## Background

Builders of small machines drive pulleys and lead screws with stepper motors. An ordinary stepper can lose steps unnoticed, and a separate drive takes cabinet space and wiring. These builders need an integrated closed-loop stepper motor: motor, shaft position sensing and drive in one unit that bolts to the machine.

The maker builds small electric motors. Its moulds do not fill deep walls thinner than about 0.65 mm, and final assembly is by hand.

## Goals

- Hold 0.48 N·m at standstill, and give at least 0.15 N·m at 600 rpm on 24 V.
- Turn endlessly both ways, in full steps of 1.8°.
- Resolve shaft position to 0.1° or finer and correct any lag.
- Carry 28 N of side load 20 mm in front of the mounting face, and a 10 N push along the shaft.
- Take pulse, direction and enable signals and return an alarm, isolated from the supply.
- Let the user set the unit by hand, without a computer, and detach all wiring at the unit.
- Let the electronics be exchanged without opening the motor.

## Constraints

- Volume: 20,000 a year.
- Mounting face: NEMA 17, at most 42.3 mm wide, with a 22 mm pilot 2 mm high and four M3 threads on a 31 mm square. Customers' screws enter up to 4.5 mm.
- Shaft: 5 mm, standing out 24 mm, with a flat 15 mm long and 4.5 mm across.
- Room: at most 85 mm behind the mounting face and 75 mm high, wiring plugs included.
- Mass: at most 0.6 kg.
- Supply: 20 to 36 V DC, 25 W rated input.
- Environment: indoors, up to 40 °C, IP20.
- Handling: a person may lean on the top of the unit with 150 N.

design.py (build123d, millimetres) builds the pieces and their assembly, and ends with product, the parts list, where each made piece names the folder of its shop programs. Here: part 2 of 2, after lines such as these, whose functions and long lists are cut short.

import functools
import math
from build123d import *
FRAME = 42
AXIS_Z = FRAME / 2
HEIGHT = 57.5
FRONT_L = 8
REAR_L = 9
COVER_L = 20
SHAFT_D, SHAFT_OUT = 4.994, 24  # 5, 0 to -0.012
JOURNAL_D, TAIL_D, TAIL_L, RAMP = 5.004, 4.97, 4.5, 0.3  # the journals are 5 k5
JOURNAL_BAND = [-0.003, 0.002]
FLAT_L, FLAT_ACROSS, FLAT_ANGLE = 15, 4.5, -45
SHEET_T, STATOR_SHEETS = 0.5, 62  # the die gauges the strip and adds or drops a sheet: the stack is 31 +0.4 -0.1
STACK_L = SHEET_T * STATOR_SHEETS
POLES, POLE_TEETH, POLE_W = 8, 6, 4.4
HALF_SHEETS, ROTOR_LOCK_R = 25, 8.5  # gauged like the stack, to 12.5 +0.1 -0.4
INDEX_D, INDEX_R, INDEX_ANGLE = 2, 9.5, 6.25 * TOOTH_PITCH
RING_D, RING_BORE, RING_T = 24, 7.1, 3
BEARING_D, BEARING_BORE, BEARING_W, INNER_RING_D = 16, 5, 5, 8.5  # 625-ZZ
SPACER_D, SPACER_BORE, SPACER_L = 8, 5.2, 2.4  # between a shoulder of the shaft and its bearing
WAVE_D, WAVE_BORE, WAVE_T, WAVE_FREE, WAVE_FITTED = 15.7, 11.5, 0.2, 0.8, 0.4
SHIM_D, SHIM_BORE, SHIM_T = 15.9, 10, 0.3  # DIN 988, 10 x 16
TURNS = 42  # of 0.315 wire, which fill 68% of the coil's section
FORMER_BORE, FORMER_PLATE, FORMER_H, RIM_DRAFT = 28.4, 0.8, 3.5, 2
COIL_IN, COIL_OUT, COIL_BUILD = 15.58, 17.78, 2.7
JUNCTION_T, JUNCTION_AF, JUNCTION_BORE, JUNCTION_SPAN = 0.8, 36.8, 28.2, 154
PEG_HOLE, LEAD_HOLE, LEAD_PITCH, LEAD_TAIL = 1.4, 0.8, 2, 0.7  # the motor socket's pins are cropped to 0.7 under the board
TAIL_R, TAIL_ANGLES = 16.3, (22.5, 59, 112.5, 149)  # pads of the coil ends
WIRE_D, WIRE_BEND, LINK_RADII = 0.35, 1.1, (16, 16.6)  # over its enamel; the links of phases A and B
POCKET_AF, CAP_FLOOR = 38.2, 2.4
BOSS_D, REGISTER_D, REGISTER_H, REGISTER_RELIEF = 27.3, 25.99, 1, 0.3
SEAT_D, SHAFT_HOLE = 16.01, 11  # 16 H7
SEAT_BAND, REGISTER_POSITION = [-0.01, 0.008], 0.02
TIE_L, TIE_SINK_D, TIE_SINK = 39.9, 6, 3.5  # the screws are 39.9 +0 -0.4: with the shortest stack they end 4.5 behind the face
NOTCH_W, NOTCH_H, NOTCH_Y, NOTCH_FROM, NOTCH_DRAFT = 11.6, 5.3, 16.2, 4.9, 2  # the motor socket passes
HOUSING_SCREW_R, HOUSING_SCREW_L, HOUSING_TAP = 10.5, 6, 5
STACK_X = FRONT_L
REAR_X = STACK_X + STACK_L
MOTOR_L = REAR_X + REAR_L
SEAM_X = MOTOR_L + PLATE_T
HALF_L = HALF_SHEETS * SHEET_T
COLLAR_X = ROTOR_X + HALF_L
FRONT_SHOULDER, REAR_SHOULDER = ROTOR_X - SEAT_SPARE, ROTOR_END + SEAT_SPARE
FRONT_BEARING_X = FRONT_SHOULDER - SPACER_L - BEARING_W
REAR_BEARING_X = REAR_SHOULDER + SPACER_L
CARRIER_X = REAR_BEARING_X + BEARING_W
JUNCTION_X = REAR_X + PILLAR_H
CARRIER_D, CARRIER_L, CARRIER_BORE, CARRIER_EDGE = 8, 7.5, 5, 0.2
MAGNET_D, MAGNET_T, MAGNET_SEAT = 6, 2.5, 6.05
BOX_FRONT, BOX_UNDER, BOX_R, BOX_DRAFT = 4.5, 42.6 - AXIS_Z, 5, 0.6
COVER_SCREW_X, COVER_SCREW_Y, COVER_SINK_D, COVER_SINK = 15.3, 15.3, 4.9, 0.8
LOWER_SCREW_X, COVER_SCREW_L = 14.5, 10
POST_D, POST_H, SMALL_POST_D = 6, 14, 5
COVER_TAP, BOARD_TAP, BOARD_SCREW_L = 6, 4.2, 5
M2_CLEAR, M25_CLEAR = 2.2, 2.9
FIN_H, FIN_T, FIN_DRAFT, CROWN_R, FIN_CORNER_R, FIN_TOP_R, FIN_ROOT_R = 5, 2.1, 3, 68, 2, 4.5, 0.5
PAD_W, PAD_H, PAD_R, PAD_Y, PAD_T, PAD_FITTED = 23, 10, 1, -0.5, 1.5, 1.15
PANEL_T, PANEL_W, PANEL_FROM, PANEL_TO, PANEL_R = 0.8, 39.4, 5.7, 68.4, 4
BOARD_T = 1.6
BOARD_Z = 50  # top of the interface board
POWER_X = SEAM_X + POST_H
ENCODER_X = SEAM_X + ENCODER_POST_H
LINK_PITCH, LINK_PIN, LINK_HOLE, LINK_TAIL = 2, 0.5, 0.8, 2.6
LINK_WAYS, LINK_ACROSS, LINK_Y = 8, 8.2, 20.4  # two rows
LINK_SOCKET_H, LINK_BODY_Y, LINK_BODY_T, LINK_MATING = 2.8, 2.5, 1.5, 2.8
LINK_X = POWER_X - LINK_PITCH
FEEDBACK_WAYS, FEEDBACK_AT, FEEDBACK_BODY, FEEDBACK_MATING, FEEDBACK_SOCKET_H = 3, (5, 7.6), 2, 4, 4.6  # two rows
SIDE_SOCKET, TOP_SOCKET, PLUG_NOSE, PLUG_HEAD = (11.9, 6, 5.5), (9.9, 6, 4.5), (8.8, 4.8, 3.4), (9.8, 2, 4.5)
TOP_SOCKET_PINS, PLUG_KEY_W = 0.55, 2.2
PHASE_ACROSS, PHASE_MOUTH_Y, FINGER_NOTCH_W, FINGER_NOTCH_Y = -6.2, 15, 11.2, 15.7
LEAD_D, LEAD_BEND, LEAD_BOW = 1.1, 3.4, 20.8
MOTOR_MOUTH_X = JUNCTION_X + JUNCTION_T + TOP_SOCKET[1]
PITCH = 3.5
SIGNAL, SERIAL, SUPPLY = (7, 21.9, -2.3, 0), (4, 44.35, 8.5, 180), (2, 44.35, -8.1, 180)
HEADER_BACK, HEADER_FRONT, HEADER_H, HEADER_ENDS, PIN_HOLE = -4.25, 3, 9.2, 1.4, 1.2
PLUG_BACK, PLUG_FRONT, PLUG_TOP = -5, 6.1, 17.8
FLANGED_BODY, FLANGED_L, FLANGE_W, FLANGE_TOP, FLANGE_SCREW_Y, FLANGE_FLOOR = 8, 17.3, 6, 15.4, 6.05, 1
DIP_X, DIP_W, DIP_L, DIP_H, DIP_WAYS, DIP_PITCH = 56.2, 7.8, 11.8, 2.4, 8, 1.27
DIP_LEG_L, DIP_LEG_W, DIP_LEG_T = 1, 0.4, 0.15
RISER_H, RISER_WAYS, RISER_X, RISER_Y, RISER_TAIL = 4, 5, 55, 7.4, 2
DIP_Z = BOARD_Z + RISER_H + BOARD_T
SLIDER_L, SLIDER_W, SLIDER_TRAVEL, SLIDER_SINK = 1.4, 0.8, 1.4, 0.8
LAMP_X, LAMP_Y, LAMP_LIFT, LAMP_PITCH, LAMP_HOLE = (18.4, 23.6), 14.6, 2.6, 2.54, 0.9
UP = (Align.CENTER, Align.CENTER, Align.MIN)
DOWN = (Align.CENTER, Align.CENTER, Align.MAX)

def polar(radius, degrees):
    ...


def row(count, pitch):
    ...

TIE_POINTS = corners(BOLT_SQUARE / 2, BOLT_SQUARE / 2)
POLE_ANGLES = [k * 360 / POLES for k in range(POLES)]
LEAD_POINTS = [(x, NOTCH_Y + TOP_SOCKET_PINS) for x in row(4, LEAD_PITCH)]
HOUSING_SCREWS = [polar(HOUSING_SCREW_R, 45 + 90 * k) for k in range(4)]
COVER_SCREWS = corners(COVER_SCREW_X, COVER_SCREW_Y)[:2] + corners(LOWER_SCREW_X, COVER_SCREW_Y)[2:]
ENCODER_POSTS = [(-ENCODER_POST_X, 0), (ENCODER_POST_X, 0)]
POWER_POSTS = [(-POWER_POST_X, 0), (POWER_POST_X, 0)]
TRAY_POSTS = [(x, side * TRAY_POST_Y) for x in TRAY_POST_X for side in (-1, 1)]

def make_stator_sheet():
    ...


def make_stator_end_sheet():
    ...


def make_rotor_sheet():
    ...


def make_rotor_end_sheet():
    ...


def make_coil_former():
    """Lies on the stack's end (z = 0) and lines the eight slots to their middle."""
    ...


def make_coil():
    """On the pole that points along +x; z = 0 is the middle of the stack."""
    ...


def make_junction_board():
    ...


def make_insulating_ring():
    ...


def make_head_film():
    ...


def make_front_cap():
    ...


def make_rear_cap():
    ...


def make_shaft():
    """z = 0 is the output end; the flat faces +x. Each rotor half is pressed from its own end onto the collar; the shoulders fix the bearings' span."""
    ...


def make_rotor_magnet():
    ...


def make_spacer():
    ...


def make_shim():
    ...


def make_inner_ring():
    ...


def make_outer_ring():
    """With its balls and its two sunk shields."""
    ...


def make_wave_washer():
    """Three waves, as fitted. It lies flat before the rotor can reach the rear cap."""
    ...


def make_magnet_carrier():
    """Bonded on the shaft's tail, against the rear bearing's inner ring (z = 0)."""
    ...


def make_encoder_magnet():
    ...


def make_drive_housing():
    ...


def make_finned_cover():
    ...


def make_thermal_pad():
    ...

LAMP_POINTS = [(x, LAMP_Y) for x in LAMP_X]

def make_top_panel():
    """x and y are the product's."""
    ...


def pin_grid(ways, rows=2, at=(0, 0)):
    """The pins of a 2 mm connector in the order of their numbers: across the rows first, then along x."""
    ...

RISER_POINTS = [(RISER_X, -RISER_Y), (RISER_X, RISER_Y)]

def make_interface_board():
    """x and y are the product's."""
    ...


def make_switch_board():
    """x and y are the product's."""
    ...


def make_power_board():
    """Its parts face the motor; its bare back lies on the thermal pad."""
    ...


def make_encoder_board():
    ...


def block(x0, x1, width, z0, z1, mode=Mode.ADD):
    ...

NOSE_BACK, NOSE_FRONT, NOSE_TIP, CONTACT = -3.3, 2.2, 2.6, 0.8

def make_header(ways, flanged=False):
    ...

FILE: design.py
def make_plug(ways, flanged=False):
    """Wires enter from above; the clamp screws are reached from the back. Its spring contacts grip the header's pins."""
    length = FLANGED_BODY if flanged else ways * PITCH
    with BuildPart() as plug:
        with BuildSketch(Plane.XZ):
            Polygon((PLUG_FRONT, HEADER_H), (PLUG_FRONT, PLUG_TOP), (0.1, PLUG_TOP), (0.1, PLUG_TOP - 0.6), (PLUG_BACK + 1, PLUG_TOP - 2.1),
                    (PLUG_BACK, PLUG_TOP - 2.1), (PLUG_BACK, HEADER_H + 0.6), (PLUG_BACK + 1.1, HEADER_H + 0.6), (PLUG_BACK + 1.1, HEADER_H), align=None)
        extrude(amount=length / 2, both=True)
        if flanged:
            block(HEADER_FRONT - FLANGE_W - 0.1, HEADER_FRONT - 0.2, FLANGED_L, HEADER_H, FLANGE_TOP)
            with Locations(*[(0, y, FLANGE_TOP) for y in (-FLANGE_SCREW_Y, FLANGE_SCREW_Y)]):
                CounterBoreHole(M2_CLEAR / 2, 3.85 / 2, FLANGE_TOP - HEADER_H - FLANGE_FLOOR)
        else:
            block(0.3, HEADER_FRONT, length + 1, HEADER_H, PLUG_TOP - 1.7)
        with Locations(*[(0, y, 0) for y in row(ways, PITCH)]):
            block(NOSE_BACK, NOSE_FRONT, PITCH - 0.4, NOSE_TIP, HEADER_H)
            block(0.01 - CONTACT / 2, CONTACT / 2 - 0.01, CONTACT - 0.02, NOSE_TIP, HEADER_H - 0.5, Mode.SUBTRACT)
            block(1, PLUG_FRONT - 0.9, PITCH - 1, HEADER_H + 1.5, PLUG_TOP, Mode.SUBTRACT)
            with Locations(Pos(PLUG_BACK, 0, PLUG_TOP - 5) * Rot(Y=90)):
                Cylinder(2.7 / 2, 2.5, align=UP, mode=Mode.SUBTRACT)
                Box(0.5, 2.2, 3.1, align=UP, mode=Mode.SUBTRACT)
    return plug.part


def make_dip_switch():
    with BuildPart() as switch:
        Box(DIP_W, DIP_L, DIP_H, align=UP)
        with Locations(*[(0, y) for y in row(DIP_WAYS, DIP_PITCH)]):
            Box(DIP_W + 2 * DIP_LEG_L, DIP_LEG_W, DIP_LEG_T, align=UP)
        with Locations(*[(0, y, DIP_H) for y in row(DIP_WAYS, DIP_PITCH)]):
            Box(SLIDER_L + SLIDER_TRAVEL, SLIDER_W + 0.08, SLIDER_SINK, align=DOWN, mode=Mode.SUBTRACT)
    return switch.part


def make_dip_slider():
    with BuildPart() as slider:
        Box(SLIDER_L, SLIDER_W, SLIDER_SINK + 0.5, align=UP)
        chamfer(slider.edges().filter_by(Axis.Y).group_by(Axis.Z)[-1], 0.2)
    return slider.part


def make_lamp():
    with BuildPart() as lamp:
        Cylinder(3.8 / 2, 1, align=UP)
        Cylinder(3 / 2, 3.66, align=UP)
        with Locations((0, 0, 3.66)):
            Sphere(3 / 2)
        with Locations(*[(x, 0) for x in row(2, LAMP_PITCH)]):
            Box(0.5, 0.5, 4, align=DOWN)
    return lamp.part


def make_link_header():
    """Two rows of right-angle pins, which point along +y."""
    with BuildPart() as header:
        with Locations((0, LINK_BODY_Y + LINK_BODY_T / 2, 0)):
            Box(LINK_WAYS * LINK_PITCH, LINK_BODY_T, 2 * LINK_PITCH, align=UP)
        for y in row(2, LINK_PITCH):
            height = LINK_PITCH - y
            with Locations(*[(x, y, height) for x in row(LINK_WAYS, LINK_PITCH)]):
                Box(LINK_PIN, LINK_BODY_Y + LINK_BODY_T + LINK_MATING - y, LINK_PIN, align=(Align.CENTER, Align.MIN, Align.CENTER))
                with Locations((0, 0, LINK_PIN / 2)):
                    Box(LINK_PIN, LINK_PIN, height + LINK_PIN / 2 + LINK_TAIL, align=DOWN)
    return header.part


def make_pin_socket(ways, height):
    """Two rows along x. Each mouth is a funnel, and its sprung contact grips the pin."""
    with BuildPart() as socket:
        Box(ways * LINK_PITCH + 0.4, 2 * LINK_PITCH, height, align=UP)
        with Locations(*pin_grid(ways)):
            Box(LINK_PIN, 0.3, LINK_TAIL, align=DOWN)
            with Locations((0, 0, height)):
                Box(LINK_PIN - 0.02, LINK_PIN - 0.02, height - 0.1, align=DOWN, mode=Mode.SUBTRACT)
                Cone(0.4, 0.75, 0.35, align=DOWN, mode=Mode.SUBTRACT)
    return socket.part


def make_pin_strip(ways, rows, body, above):
    """Straight pins along x, which stand so far above their body."""
    with BuildPart() as strip:
        Box(ways * LINK_PITCH, rows * LINK_PITCH, body, align=UP)
        with Locations(*[(*p, -LINK_TAIL) for p in pin_grid(ways, rows)]):
            Box(LINK_PIN, LINK_PIN, LINK_TAIL + body + above, align=UP)
    return strip.part


def plug_nose(mode=Mode.ADD, grip=0.0):
    """With its polarising rib. The socket's mouth is y = 0 and faces +y."""
    width, length, thick = PLUG_NOSE
    with Locations((0, -length / 2, 0)):
        Box(width + grip, length, thick + grip, mode=mode)
        Box(PLUG_KEY_W, length, PLUG_HEAD[2] / 2, align=UP, mode=mode)


def make_phase_socket():
    with BuildPart() as socket:
        Box(*SIDE_SOCKET, align=(Align.CENTER, Align.MAX, Align.CENTER))
        plug_nose(Mode.SUBTRACT)
    return socket.part


def make_motor_socket():
    with BuildPart() as socket:
        Box(*TOP_SOCKET, align=(Align.CENTER, Align.MAX, Align.CENTER))
        plug_nose(Mode.SUBTRACT)
        with Locations(*[(x, -TOP_SOCKET[1], TOP_SOCKET_PINS) for x, _ in LEAD_POINTS]):
            Box(LINK_PIN, JUNCTION_T + LEAD_TAIL, LINK_PIN, align=(Align.CENTER, Align.MAX, Align.CENTER))
    return socket.part


def make_phase_plug():
    with BuildPart() as plug:
        Box(*PLUG_HEAD, align=(Align.CENTER, Align.MIN, Align.CENTER))
        plug_nose(grip=0.02)
    return plug.part


# ---------------------------------------------------------------- screws
def shank(size, length):
    Cylinder(size / 2, length - 0.12 * size, align=DOWN)
    with Locations((0, 0, -length)):
        Cone(0.38 * size, size / 2, 0.12 * size, align=UP)


def make_pan_screw(size, length):
    """ISO 7045."""
    head_d, head_h = {2: (4, 1.6), 2.5: (5, 2.1), 3: (5.6, 2.4)}[size]
    with BuildPart() as screw:
        Cylinder(head_d / 2, head_h, align=UP)
        fillet(screw.edges().sort_by(Axis.Z)[-1], 0.5 * head_h)
        with Locations((0, 0, head_h)):
            for angle in (0, 90):
                Box(0.5 * head_d, 0.12 * head_d, 0.6 * head_h, rotation=(0, 0, angle), align=DOWN, mode=Mode.SUBTRACT)
        shank(size, length)
    return screw.part


def make_cap_screw(size, length):
    """ISO 4762."""
    head_d, key = {2: (3.8, 1.5), 2.5: (4.5, 2)}[size]
    with BuildPart() as screw:
        Cylinder(head_d / 2, size, align=UP)
        chamfer(screw.edges().sort_by(Axis.Z)[-1], 0.08 * size)
        with BuildSketch(Plane.XY.offset(size)):
            RegularPolygon(key / 2, 6, major_radius=False)
        extrude(amount=-0.55 * size, mode=Mode.SUBTRACT)
        shank(size, length)
    return screw.part


# ---------------------------------------------------------------- places
def rearward(x, turn=0):
    """On the shaft's axis, the piece's z pointing to the fins."""
    return Plane((x, 0, AXIS_Z), x_dir=(0, 1, 0), z_dir=(1, 0, 0)).location * Rot(Z=turn)


def forward(x):
    """On the shaft's axis, the piece's z pointing to the output end."""
    return Plane((x, 0, AXIS_Z), x_dir=(0, -1, 0), z_dir=(-1, 0, 0)).location


def on_board(terminal):
    _, x, y, turn = terminal
    return Pos(x, y, BOARD_Z) * Rot(Z=turn)


if __name__ == "__main__":
    stator_sheet, rotor_sheet, rotor_end = make_stator_sheet(), make_rotor_sheet(), make_rotor_end_sheet()
    former, coil, spacer, inner, outer = make_coil_former(), make_coil(), make_spacer(), make_inner_ring(), make_outer_ring()
    tie_screw, housing_screw, board_screw = make_pan_screw(3, TIE_L), make_pan_screw(2.5, HOUSING_SCREW_L), make_pan_screw(2, BOARD_SCREW_L)
    cover_screw, flange_screw = make_cap_screw(2.5, COVER_SCREW_L), make_cap_screw(2, 5)
    slider, lamp, phase_plug, riser = make_dip_slider(), make_lamp(), make_phase_plug(), make_pin_strip(RISER_WAYS, 1, RISER_H, RISER_TAIL)
    # Both rotor halves start at the collar, with their dowel holes in line
    halves = [forward(COLLAR_X), rearward(COLLAR_X + RING_T, 180 - 2 * INDEX_ANGLE)]
    bearings = (FRONT_BEARING_X, REAR_BEARING_X)
    motor_mouth = Pos(MOTOR_MOUTH_X, 0, AXIS_Z + NOTCH_Y) * Rot(Z=-90)
    phase_mouth = forward(POWER_X) * Pos(PHASE_ACROSS, PHASE_MOUTH_Y, SIDE_SOCKET[2] / 2)

    assembly = Compound(children=[
        rearward(0) * make_front_cap(),  # Front cap-1
        *[rearward(STACK_X + k * SHEET_T) * stator_sheet for k in range(STATOR_SHEETS - 1)],  # Stator sheet
        rearward(REAR_X - SHEET_T) * make_stator_end_sheet(),  # Stator end sheet-1
        *[place * former for place in (forward(STACK_X), rearward(REAR_X))],  # Coil former
        *[rearward(STACK_X + STACK_L / 2, a) * coil for a in POLE_ANGLES],  # Coil
        rearward(REAR_X + FORMER_PLATE + COIL_BUILD) * Pos(0, (COIL_IN + COIL_OUT) / 2) * make_head_film(),  # Head film-1
        rearward(JUNCTION_X) * make_junction_board(),  # Junction board-1
        motor_mouth * make_motor_socket(),  # Motor socket-1
        forward(MOTOR_L - CAP_FLOOR) * make_insulating_ring(),  # Insulating ring-1
        forward(MOTOR_L) * make_rear_cap(),  # Rear cap-1
        *[rearward(MOTOR_L - TIE_SINK) * Pos(*p) * tie_screw for p in TIE_POINTS],  # Tie screw
        rearward(-SHAFT_OUT, FLAT_ANGLE) * make_shaft(),  # Shaft-1
        *[half * Pos(Z=k * SHEET_T) * rotor_sheet for half in halves for k in range(HALF_SHEETS - 1)],  # Rotor sheet
        *[half * Pos(Z=HALF_L - SHEET_T) * rotor_end for half in halves],  # Rotor end sheet
        rearward(COLLAR_X) * make_rotor_magnet(),  # Rotor magnet-1
        *[rearward(x) * spacer for x in (FRONT_SHOULDER - SPACER_L, REAR_SHOULDER)],  # Spacer
        *[rearward(x) * inner for x in bearings],  # Bearing inner ring
        *[rearward(x) * outer for x in bearings],  # Bearing outer ring
        rearward(CARRIER_X) * make_wave_washer(),  # Wave washer-1
        rearward(CARRIER_X + WAVE_FITTED) * make_shim(),  # Shim-1
        rearward(CARRIER_X) * make_magnet_carrier(),  # Magnet carrier-1
        rearward(CARRIER_X + CARRIER_L - MAGNET_T) * make_encoder_magnet(),  # Encoder magnet-1
        rearward(SEAM_X) * make_drive_housing(),  # Drive housing-1
        *[rearward(SEAM_X) * Pos(*p) * housing_screw for p in HOUSING_SCREWS],  # Housing screw
        forward(ENCODER_X + BOARD_T) * make_encoder_board(),  # Encoder board-1
        forward(POWER_X + BOARD_T) * make_power_board(),  # Power board-1
        Pos(0, 0, BOARD_Z - BOARD_T) * make_interface_board(),  # Interface board-1
        *[rearward(ENCODER_X + BOARD_T) * Pos(*p) * board_screw for p in ENCODER_POSTS],  # Board screw
        *[rearward(POWER_X + BOARD_T) * Pos(*p) * board_screw for p in POWER_POSTS],  # Board screw
        *[Pos(*p, BOARD_Z) * board_screw for p in TRAY_POSTS],  # Board screw
        forward(POWER_X) * Pos(*FEEDBACK_AT) * make_pin_socket(FEEDBACK_WAYS, FEEDBACK_SOCKET_H),  # Encoder socket-1
        forward(ENCODER_X + BOARD_T) * Pos(*FEEDBACK_AT) * Rot(X=180) * make_pin_strip(FEEDBACK_WAYS, 2, FEEDBACK_BODY, FEEDBACK_MATING),  # Encoder plug-1
        phase_mouth * make_phase_socket(),  # Phase socket-1
        *[mouth * phase_plug for mouth in (motor_mouth, phase_mouth)],  # Phase plug
        forward(POWER_X) * Pos(LINK_ACROSS, LINK_Y) * make_link_header(),  # Link header-1
        Pos(LINK_X, -LINK_ACROSS, BOARD_Z - BOARD_T) * Rot(Z=90) * Rot(X=180) * make_pin_socket(LINK_WAYS, LINK_SOCKET_H),  # Link socket-1
        on_board(SIGNAL) * make_header(SIGNAL[0]),  # Signal header-1
        on_board(SERIAL) * make_header(SERIAL[0]),  # Serial header-1
        on_board(SUPPLY) * make_header(SUPPLY[0], flanged=True),  # Supply header-1
        on_board(SIGNAL) * make_plug(SIGNAL[0]),  # Signal plug-1
        on_board(SERIAL) * make_plug(SERIAL[0]),  # Serial plug-1
        on_board(SUPPLY) * make_plug(SUPPLY[0], flanged=True),  # Supply plug-1
        *[on_board(SUPPLY) * Pos(0, y, HEADER_H + FLANGE_FLOOR) * flange_screw for y in (-FLANGE_SCREW_Y, FLANGE_SCREW_Y)],  # Flange screw
        *[Pos(*p, BOARD_Z) * riser for p in RISER_POINTS],  # Riser strip
        Pos(0, 0, BOARD_Z + RISER_H) * make_switch_board(),  # Switch board-1
        Pos(DIP_X, 0, DIP_Z) * make_dip_switch(),  # DIP switch-1
        *[Pos(DIP_X + SLIDER_TRAVEL / 2, y, DIP_Z + DIP_H - SLIDER_SINK) * slider for y in row(DIP_WAYS, DIP_PITCH)],  # DIP slider
        Pos(*LAMP_POINTS[0], BOARD_Z + LAMP_LIFT) * lamp,  # Alarm lamp-1
        Pos(*LAMP_POINTS[1], BOARD_Z + LAMP_LIFT) * lamp,  # Power lamp-1
        forward(SEAM_X + POST_H + BOARD_T + PAD_FITTED) * Pos(0, PAD_Y) * make_thermal_pad(),  # Thermal pad-1
        rearward(SEAM_X) * make_finned_cover(),  # Finned cover-1
        *[rearward(SEAM_X + COVER_L - COVER_SINK) * Pos(*p) * cover_screw for p in COVER_SCREWS],  # Cover screw
        Pos(0, 0, HEIGHT - PANEL_T) * make_top_panel(),  # Top panel-1
    ])

    def copies(piece, count, first=1):
        return [f"{piece}-{k}" for k in range(first, first + count)]

    def pairs(names, join):
        return [[a, b, join] for a, b in zip(names, names[1:])]

    def one_by_one(names, way, travel):
        return [{"put": [name], "from": way, "travel": travel} for name in names]

    def together(names, way, travel):
        return {"put": names, "from": way, "travel": travel}

    def spot(x, across, up):
        return [x, across, AXIS_Z + up]

    def wire(diameter, finish, *stations):
        return {"d": diameter, "finish": finish, "through": [["stator", list(at), list(way)] for at, way in stations]}

    BEHIND, AHEAD, ABOVE, BELOW = [1, 0, 0], [-1, 0, 0], [0, 0, 1], [0, 0, -1]
    stack = copies("Stator sheet", STATOR_SHEETS - 1) + ["Stator end sheet-1"]
    rotor_halves = [copies("Rotor sheet", HALF_SHEETS - 1, 1 + k * (HALF_SHEETS - 1)) + [f"Rotor end sheet-{k + 1}"] for k in (0, 1)]
    coils = copies("Coil", POLES)
    switches = {f"switch {k}": name for k, name in enumerate(copies("DIP slider", DIP_WAYS), 1)}

    def phase_lead(across, finish):
        """From the motor's plug up in a slack bow, long enough to lift the other plug out, and down into the power board's."""
        start, end, beside = MOTOR_MOUTH_X + PLUG_HEAD[1], POWER_X - SIDE_SOCKET[2] / 2, across - PHASE_ACROSS
        rise = start + LEAD_BEND
        over = Vector(end - rise, -PHASE_ACROSS, 0)
        return wire(LEAD_D, finish, (spot(start, across, NOTCH_Y), BEHIND), (spot(rise, across, NOTCH_Y + LEAD_BEND), ABOVE), (spot(rise, across, LEAD_BOW), ABOVE),
                    (spot((rise + end) / 2, (across + beside) / 2, LEAD_BOW + over.length / 2), over.normalized()),
                    (spot(end, beside, LEAD_BOW), BELOW), (spot(end, beside, PHASE_MOUTH_Y + PLUG_HEAD[1]), BELOW))

    def on_circle(x, radius, angle):
        return spot(x, *polar(radius, angle))

    def winding_hop(radius, start, end, run_x):
        """Enamelled wire that leaves start (x, angle) along the shaft, runs round the bore at run_x, and turns back into end."""
        (x0, a0), (x1, a1) = start, end
        out, back = (BEHIND, AHEAD) if run_x > x0 else (AHEAD, BEHIND)
        bend = math.degrees(WIRE_BEND / radius)
        run = [(on_circle(run_x, radius, a), [0, *polar(1, a + 90)]) for a in (a0 + bend, (a0 + a1) / 2, a1 - bend)]
        return wire(WIRE_D, "copper", (on_circle(x0, radius, a0), out), *run, (on_circle(x1, radius, a1), back))

    # Phase A runs from the pole at 90 degrees round to the one at 0, phase B from 135 to 45; the links lie before the front heads
    front_heads, rear_heads = STACK_X - FORMER_PLATE - COIL_BUILD, REAR_X + FORMER_PLATE + COIL_BUILD
    pads_x = JUNCTION_X + JUNCTION_T
    coil_links = [winding_hop(LINK_RADII[k % 2], (front_heads, POLE_ANGLES[k] + 5), (front_heads, POLE_ANGLES[k] + 85), front_heads - WIRE_BEND)
                  for k in range(2, POLES)]
    # The four coil ends rise from the slots through the junction board, and are soldered on its back
    coil_ends = [wire(WIRE_D, "copper", (on_circle(x, TAIL_R, start), BEHIND), (on_circle(JUNCTION_X - 0.3, TAIL_R, pad), BEHIND), (on_circle(pads_x, TAIL_R, pad), BEHIND))
                 for x, start, pad in zip((REAR_X - 2, rear_heads - 0.6, REAR_X - 2, rear_heads - 0.6), (19.5, TAIL_ANGLES[1], 109.5, TAIL_ANGLES[3]), TAIL_ANGLES)]

    def cap_tolerances(length):
        """Bearing seat and register, which are turned in one chucking."""
        return {"features": [{"at": [0, 0, length / 2], "d": SEAT_D, "size": SEAT_BAND},
                             {"at": [0, 0, length], "d": REGISTER_D, "size": "js6", "position": REGISTER_POSITION}]}

    GREEN, CASE, CAP = "#5fe083 plastic", "#48484a paint", "#58585a paint"
    DIP = f"DIP switch 8-way 1.27 mm pitch, surface mount, gull wing, {DIP_W} x {DIP_L} x {DIP_H}, 24 V 25 mA"
    SHEET = {"material": "electrical steel M400-50A"}
    product = {
        "name": "iHSS42 integrated closed-loop stepper servo motor",
        "yearly": 20000,
        "pieces": {
            "Front cap": {"folder": "front_cap", "material": "aluminium A380", "finish": CAP},
            "Rear cap": {"folder": "rear_cap", "material": "aluminium A380", "finish": CAP},
            "Stator sheet": {"folder": "stator_sheet", **SHEET, "finish": "blackened steel"},
            "Stator end sheet": {"folder": "stator_end_sheet", **SHEET, "finish": "blackened steel"},
            "Rotor sheet": {"folder": "rotor_sheet", **SHEET, "finish": "steel"},
            "Rotor end sheet": {"folder": "rotor_end_sheet", **SHEET, "finish": "steel"},
            "Coil former": {"folder": "coil_former", "material": "PA6", "finish": "white plastic"},
            "Spacer": {"folder": "spacer", "material": "PA6-GF30", "finish": "black plastic"},
            "Insulating ring": {"folder": "insulating_ring", "material": "PET", "finish": "white plastic"},
            "Head film": {"folder": "head_film", "material": "PET", "finish": "white plastic"},
            "Shaft": {"folder": "shaft", "material": "stainless steel 303", "finish": "stainless steel"},
            "Magnet carrier": {"folder": "magnet_carrier", "material": "brass C360", "finish": "brass"},
            "Drive housing": {"folder": "drive_housing", "material": "aluminium A380", "finish": CASE},
            "Finned cover": {"folder": "finned_cover", "material": "aluminium A380", "finish": CASE},
            "Top panel": {"folder": "top_panel", "material": "aluminium 5052-H32", "finish": "#222224 paint"},
            "Thermal pad": {"folder": "thermal_pad", "material": "silicone", "finish": "#8fa3bd rubber"},
            "Junction board": {"folder": "junction_board", "material": "FR4", "finish": "green plastic"},
            "Encoder board": {"folder": "encoder_board", "material": "FR4", "finish": "green plastic"},
            "Power board": {"folder": "power_board", "material": "FR4", "finish": "green plastic"},
            "Interface board": {"folder": "interface_board", "material": "FR4", "finish": "green plastic"},
            "Switch board": {"folder": "switch_board", "material": "FR4", "finish": "green plastic"},
            "Coil": {"bought": f"enamelled copper wire 0.315, class F, {TURNS} turns wound on the pole, 1.2 A", "material": "copper", "finish": "copper", "grams": 2.5},
            "Rotor magnet": {"bought": f"NdFeB ring magnet N42SH {RING_D} x {RING_BORE} x {RING_T}, axial", "material": "steel", "finish": "nickel", "grams": 9.3},
            "Encoder magnet": {"bought": "MAGNET 6x2.5"},
            "Bearing inner ring": {"bought": "BEARING 625"},
            "Bearing outer ring": {"bought": "BEARING 625"},
            "Wave washer": {"bought": f"bearing preload wave washer {WAVE_D} x {WAVE_BORE} x {WAVE_T}, free height {WAVE_FREE}", "material": "spring steel", "finish": "blackened steel", "grams": 0.14, "flexible": True},
            "Shim": {"bought": f"shim ring DIN 988 {SHIM_BORE} x {BEARING_D} x {SHIM_T}", "material": "steel", "finish": "steel", "grams": 0.28},
            # Tie, housing, board and cover screws go in with medium threadlocker, which is no piece
            "Tie screw": {"bought": f"cross-recessed pan head tie screw M3 x {TIE_L} +0 -0.4, otherwise as DIN 7985", "material": "steel", "finish": "zinc steel", "grams": 2.2,
                          "threads": [{"male": True, "d": 3, "pitch": 0.5, "from": [0, 0, 0], "to": [0, 0, -TIE_L]}]},
            "Housing screw": {"bought": f"ISO7045 M2.5x{HOUSING_SCREW_L}"},
            "Board screw": {"bought": f"ISO7045 M2x{BOARD_SCREW_L}"},
            "Cover screw": {"bought": f"ISO4762 M2.5x{COVER_SCREW_L}", "finish": "zinc steel"},
            "Flange screw": {"bought": "ISO4762 M2x5"},
            "Signal header": {"bought": "terminal header 15EDGVC-3.5-07P, 300 V 8 A", "material": "PA6", "finish": GREEN, "grams": 1.9},
            "Serial header": {"bought": "terminal header 15EDGVC-3.5-04P, 300 V 8 A", "material": "PA6", "finish": GREEN, "grams": 1.1},
            "Supply header": {"bought": "terminal header with flange nuts 15EDGVM-3.5-02P, 300 V 8 A", "material": "PA6", "finish": GREEN, "grams": 1.4,
                              "threads": [{"male": False, "d": 2, "pitch": 0.4, "from": [0, y, HEADER_H], "to": [0, y, HEADER_H - 6]} for y in (-FLANGE_SCREW_Y, FLANGE_SCREW_Y)]},
            "Signal plug": {"bought": "screw terminal plug 15EDGK-3.5-07P, 300 V 8 A", "material": "PA6", "finish": GREEN, "grams": 4.8},
            "Serial plug": {"bought": "screw terminal plug 15EDGK-3.5-04P, 300 V 8 A", "material": "PA6", "finish": GREEN, "grams": 2.8},
            "Supply plug": {"bought": "screw terminal plug with flanges 15EDGKM-3.5-02P, 300 V 8 A", "material": "PA6", "finish": GREEN, "grams": 1.9},
            "DIP switch": {"bought": DIP, "material": "PA6", "finish": "#1e8cf0 plastic", "grams": 0.4},
            "DIP slider": {"bought": DIP, "material": "PA6", "finish": "white plastic", "grams": 0.01},
            "Alarm lamp": {"bought": "LED 3", "finish": "red plastic"},
            "Power lamp": {"bought": "LED 3", "finish": "green plastic"},
            "Riser strip": {"bought": "pin strip 1 x 5, 2 mm pitch, double body 4 mm, 2 A", "material": "PA6", "finish": "black plastic", "grams": 0.2},
            "Link header": {"bought": "pin header 2 x 8, 2 mm pitch, right angle, 2 A", "material": "PA6", "finish": "black plastic", "grams": 0.6},
            "Link socket": {"bought": "pin socket 2 x 8, 2 mm pitch, 2.8 high, 2 A", "material": "PA6", "finish": "black plastic", "grams": 0.5},
            "Motor socket": {"bought": "connector JST B4B-PH-K-S, 100 V 2 A", "material": "PA6", "finish": "white plastic", "grams": 0.3},
            "Phase socket": {"bought": "connector JST S4B-PH-SM4-TB, 100 V 2 A", "material": "PA6", "finish": "white plastic", "grams": 0.5},
            "Phase plug": {"bought": "connector JST PHR-4 with contacts, 100 V 2 A", "material": "PA6", "finish": "white plastic", "grams": 0.3},
            "Encoder socket": {"bought": "pin socket 2 x 3, 2 mm pitch, 4.6 high, 2 A", "material": "PA6", "finish": "black plastic", "grams": 0.25},
            "Encoder plug": {"bought": "pin header 2 x 3, 2 mm pitch, 2 A", "material": "PA6", "finish": "black plastic", "grams": 0.2},
        },
        "bodies": {
            "stator": ["Front cap-1"],
            "rotor": ["Shaft-1", *rotor_halves[0], *rotor_halves[1], "Rotor magnet-1", *copies("Spacer", 2), *copies("Bearing inner ring", 2), "Magnet carrier-1", "Encoder magnet-1"],
            **{switch: [name] for switch, name in switches.items()},
        },

        "joins": [
            *[pair for sheets in (stack, *rotor_halves) for pair in pairs(sheets, "press")],
            # The two sheets on either side of the collar lie over its undercuts
            *[[name, "Shaft-1", "press"] for name in rotor_halves[0][2:] + rotor_halves[1][2:] + copies("Bearing inner ring", 2)],
            ["Rotor magnet-1", rotor_halves[0][0], "glue"], ["Rotor magnet-1", rotor_halves[1][0], "glue"],
            ["Magnet carrier-1", "Shaft-1", "glue"], ["Encoder magnet-1", "Magnet carrier-1", "glue"],
            *[[name, end, "tie"] for name in coils for end in copies("Coil former", 2)],
            ["Head film-1", "Coil-3", "glue"], ["Junction board-1", "Coil former-2", "glue"],
            ["Insulating ring-1", "Rear cap-1", "glue"], ["Thermal pad-1", "Finned cover-1", "glue"],
            ["Motor socket-1", "Junction board-1", "solder"], ["Encoder plug-1", "Encoder board-1", "solder"],
            *[[name, "Power board-1", "solder"] for name in ("Encoder socket-1", "Phase socket-1", "Link header-1")],
            *[[f"{name}-1", "Interface board-1", "solder"] for name in ("Link socket", "Signal header", "Serial header", "Supply header", "Alarm lamp", "Power lamp")],
            *[[name, board, "solder"] for name in copies("Riser strip", 2) for board in ("Interface board-1", "Switch board-1")],
            ["DIP switch-1", "Switch board-1", "solder"],
            ["Phase plug-1", "Motor socket-1", "press"], ["Phase plug-2", "Phase socket-1", "press"],
            ["Signal plug-1", "Signal header-1", "press"], ["Serial plug-1", "Serial header-1", "press"],
            # Transfer tape, to the housing only, so that the cover comes off and the panel can be peeled
            ["Top panel-1", "Drive housing-1", "glue"],
        ],
        "joints": [
            {"name": "shaft", "type": "hinge", "on": "stator", "moves": "rotor", "at": [0, 0, AXIS_Z], "axis": AHEAD},
            # Off as drawn, on toward the shaft; the switch's own detents hold each slider
            *[{"name": switch, "type": "slide", "on": "stator", "moves": switch, "at": [DIP_X, y, DIP_Z + DIP_H], "axis": AHEAD,
               "range": [0, SLIDER_TRAVEL], "holds_by": [name, "DIP switch-1"]} for (switch, name), y in zip(switches.items(), row(DIP_WAYS, DIP_PITCH))],
        ],
        "stops": [{"joint": switch, "at": end, "between": [name, "DIP switch-1"]} for switch, name in switches.items() for end in (0, SLIDER_TRAVEL)],
        "drives": [{"joint": "shaft", "by": [stack[HALF_SHEETS // 2], rotor_halves[0][HALF_SHEETS // 2]], "rated": 0.48, "peak": 0.48, "speed": 3600, "brake": False}],
        "tools": [{"on": "Shaft-1", "at": [-20, 0, AXIS_Z], "payload_kg": 2.85}],
        "carries": [{"on": ["Shaft-1"], "newtons": 28}],
        # It stands on a bench, but works bolted to a machine by its face
        "stands": False, "mounted": ["Front cap-1"],
        # Rails: VM, 20 to 36 V and 2 A, from the supply plug through fuse, blocking diode and link header to the power board;
        #   5 V, 0.6 A, from the LV2862 (60 V) and 3.3 V, 0.25 A, from the MCP1700, both on the power board.
        # Phases A and B, 1.2 A (2 A peak): a DRV8461 (65 V, 3 A, mixed decay), through four AWG 24 leads with a plug at each end, and the junction board.
        # Braking: a chopper on the power board holds VM at 40 V and takes 12 W for a stop, 4 W for good; under an overhauling load
        #   the controller keeps the rated current on, and the windings take 9 W. The drive trips at 44 V; the surge clamp stays under 65 V.
        # Encoder, 3.3 V and 15 mA: six pins (supply, ground, SPI) into the power board, and by the link header to the STM32G431.
        # Heat: the current follows the load, and falls from 75 C at the power board's thermistor; 85 C, a stall or the driver's fault pin trips the drive.
        # Pulse, direction and enable enter, alarm and in-position leave, by optocouplers at the signal plug. There is no brake or fan;
        #   the host machine's emergency stop cuts VM. The three screw plugs are sold unwired, for the user's leads.
        "cables": [
            *coil_links, *coil_ends,
            *[phase_lead(x, f"{colour} plastic") for (x, _), colour in zip(LEAD_POINTS, ("black", "red", "blue", "green"))],
        ],
        # Stack and rotor halves leave the die as interlocked packs. The stack is honed before it is wound, the rotor ground and washed before it
        #   gets its bearings, and the ring is magnetised in the closed motor. The packs are listed sheet by sheet
        "order": [
            {"put": ["Front cap-1"]},
            {"group": "wound stator", "steps": [
                {"put": stack[:1]}, *one_by_one(stack[1:], BEHIND, 2),
                together(["Coil former-1"], AHEAD, 20), together(["Coil former-2"], BEHIND, 20),
                {"put": coils, "in_place": "wound"},
                together(["Head film-1"], BEHIND, 5),
                {"group": "junction", "steps": [{"put": ["Junction board-1"]}, together(["Motor socket-1"], BEHIND, 4)]},
                together(["@junction"], BEHIND, 5)]},
            together(["@wound stator"], BEHIND, 10),
            {"group": "rotor", "steps": [
                {"put": ["Shaft-1"]},
                *one_by_one(rotor_halves[0], AHEAD, 50), *one_by_one(["Rotor magnet-1"] + rotor_halves[1], BEHIND, 30),
                together(["Spacer-1"], AHEAD, 40), together(["Spacer-2"], BEHIND, 20),
                together(["Bearing inner ring-1", "Bearing outer ring-1"], AHEAD, 40),
                together(["Bearing inner ring-2", "Bearing outer ring-2"], BEHIND, 15)]},
            together(["@rotor"], BEHIND, 75),
            {"group": "rear cap", "steps": [{"put": ["Rear cap-1"]}, *one_by_one(["Insulating ring-1", "Shim-1", "Wave washer-1"], AHEAD, 12)]},
            together(["@rear cap"], BEHIND, 15),
            together(copies("Tie screw", 4), BEHIND, 50),
            together(["Magnet carrier-1"], BEHIND, 10), together(["Encoder magnet-1"], BEHIND, 5),
            together(["Drive housing-1"], BEHIND, 55), together(copies("Housing screw", 4), BEHIND, 25),
            together(["Phase plug-1"], BEHIND, 20),
            {"group": "encoder", "steps": [{"put": ["Encoder board-1"]}, together(["Encoder plug-1"], BEHIND, 5)]},
            together(["@encoder"], BEHIND, 20), together(copies("Board screw", 2), BEHIND, 20),
            {"group": "power stage", "steps": [{"put": ["Power board-1"]}, together(["Encoder socket-1", "Phase socket-1", "Link header-1"], AHEAD, 6)]},
            together(["@power stage"], BEHIND, 10), together(copies("Board screw", 2, 3), BEHIND, 10),
            together(["Phase plug-2"], ABOVE, 28),
            {"group": "switch", "steps": [
                {"put": ["Switch board-1"]}, together(["DIP switch-1", *copies("DIP slider", DIP_WAYS)], ABOVE, 5), together(copies("Riser strip", 2), BELOW, 4)]},
            {"group": "interface", "steps": [
                {"put": ["Interface board-1"]}, together(["@switch"], ABOVE, 5),
                *one_by_one(["Signal header-1", "Serial header-1", "Supply header-1"], ABOVE, 6), together(["Alarm lamp-1", "Power lamp-1"], ABOVE, 6),
                together(["Link socket-1"], BELOW, 6)]},
            together(["@interface"], ABOVE, 18), together(copies("Board screw", 4, 5), ABOVE, 16),
            together(["Top panel-1"], ABOVE, 6),
            {"group": "cover", "steps": [{"put": ["Finned cover-1"]}, together(["Thermal pad-1"], AHEAD, 20)]},
            together(["@cover"], BEHIND, 22), together(copies("Cover screw", 4), BEHIND, 20),
            *one_by_one(["Signal plug-1", "Serial plug-1", "Supply plug-1"], ABOVE, 10), together(copies("Flange screw", 2), ABOVE, 15),
        ],
        "show": [{"light": True, "seconds": 0.5}, {"move": {"shaft": 90}, "seconds": 0.7}, {"move": {"shaft": 180}, "seconds": 0.7},
                 {"move": {"shaft": 1260}, "seconds": 2.2, "steady": True}, {"move": {"shaft": 0}, "seconds": 2}],
        # Bands on the sizes as drawn: the journals are 5 k5 and the bearing seats 16 H7; each cap's register runs true to its seat
        "tolerances": {
            "Shaft": {"features": [{"at": [JOURNAL_D / 2, 0, SHAFT_OUT + x + BEARING_W / 2], "size": JOURNAL_BAND} for x in bearings]},
            "Front cap": cap_tolerances(FRONT_L), "Rear cap": cap_tolerances(REAR_L),
        },
        "spec": {
            "size": [SHAFT_OUT + SEAM_X + COVER_L + FIN_H, FRAME, None], "grams": 500, "volts": 36, "watts": 25, "ip": 20,
            "mates": [["Front cap-1", "NEMA 17"]],
            "loads": [{"on": "Shaft-1", "newtons": 28, "way": BELOW, "at": [-20, 0, AXIS_Z]}, {"on": "Shaft-1", "newtons": 10, "way": BEHIND, "at": [-SHAFT_OUT, 0, AXIS_Z]},
                      {"joint": "shaft", "newton_metres": 0.48},
                      {"on": "Drive housing-1", "newtons": 150, "way": BELOW, "at": [BOX_FRONT + 0.5, 0, HEIGHT]}],  # a hand leaning on the tray's nose
        },
    }
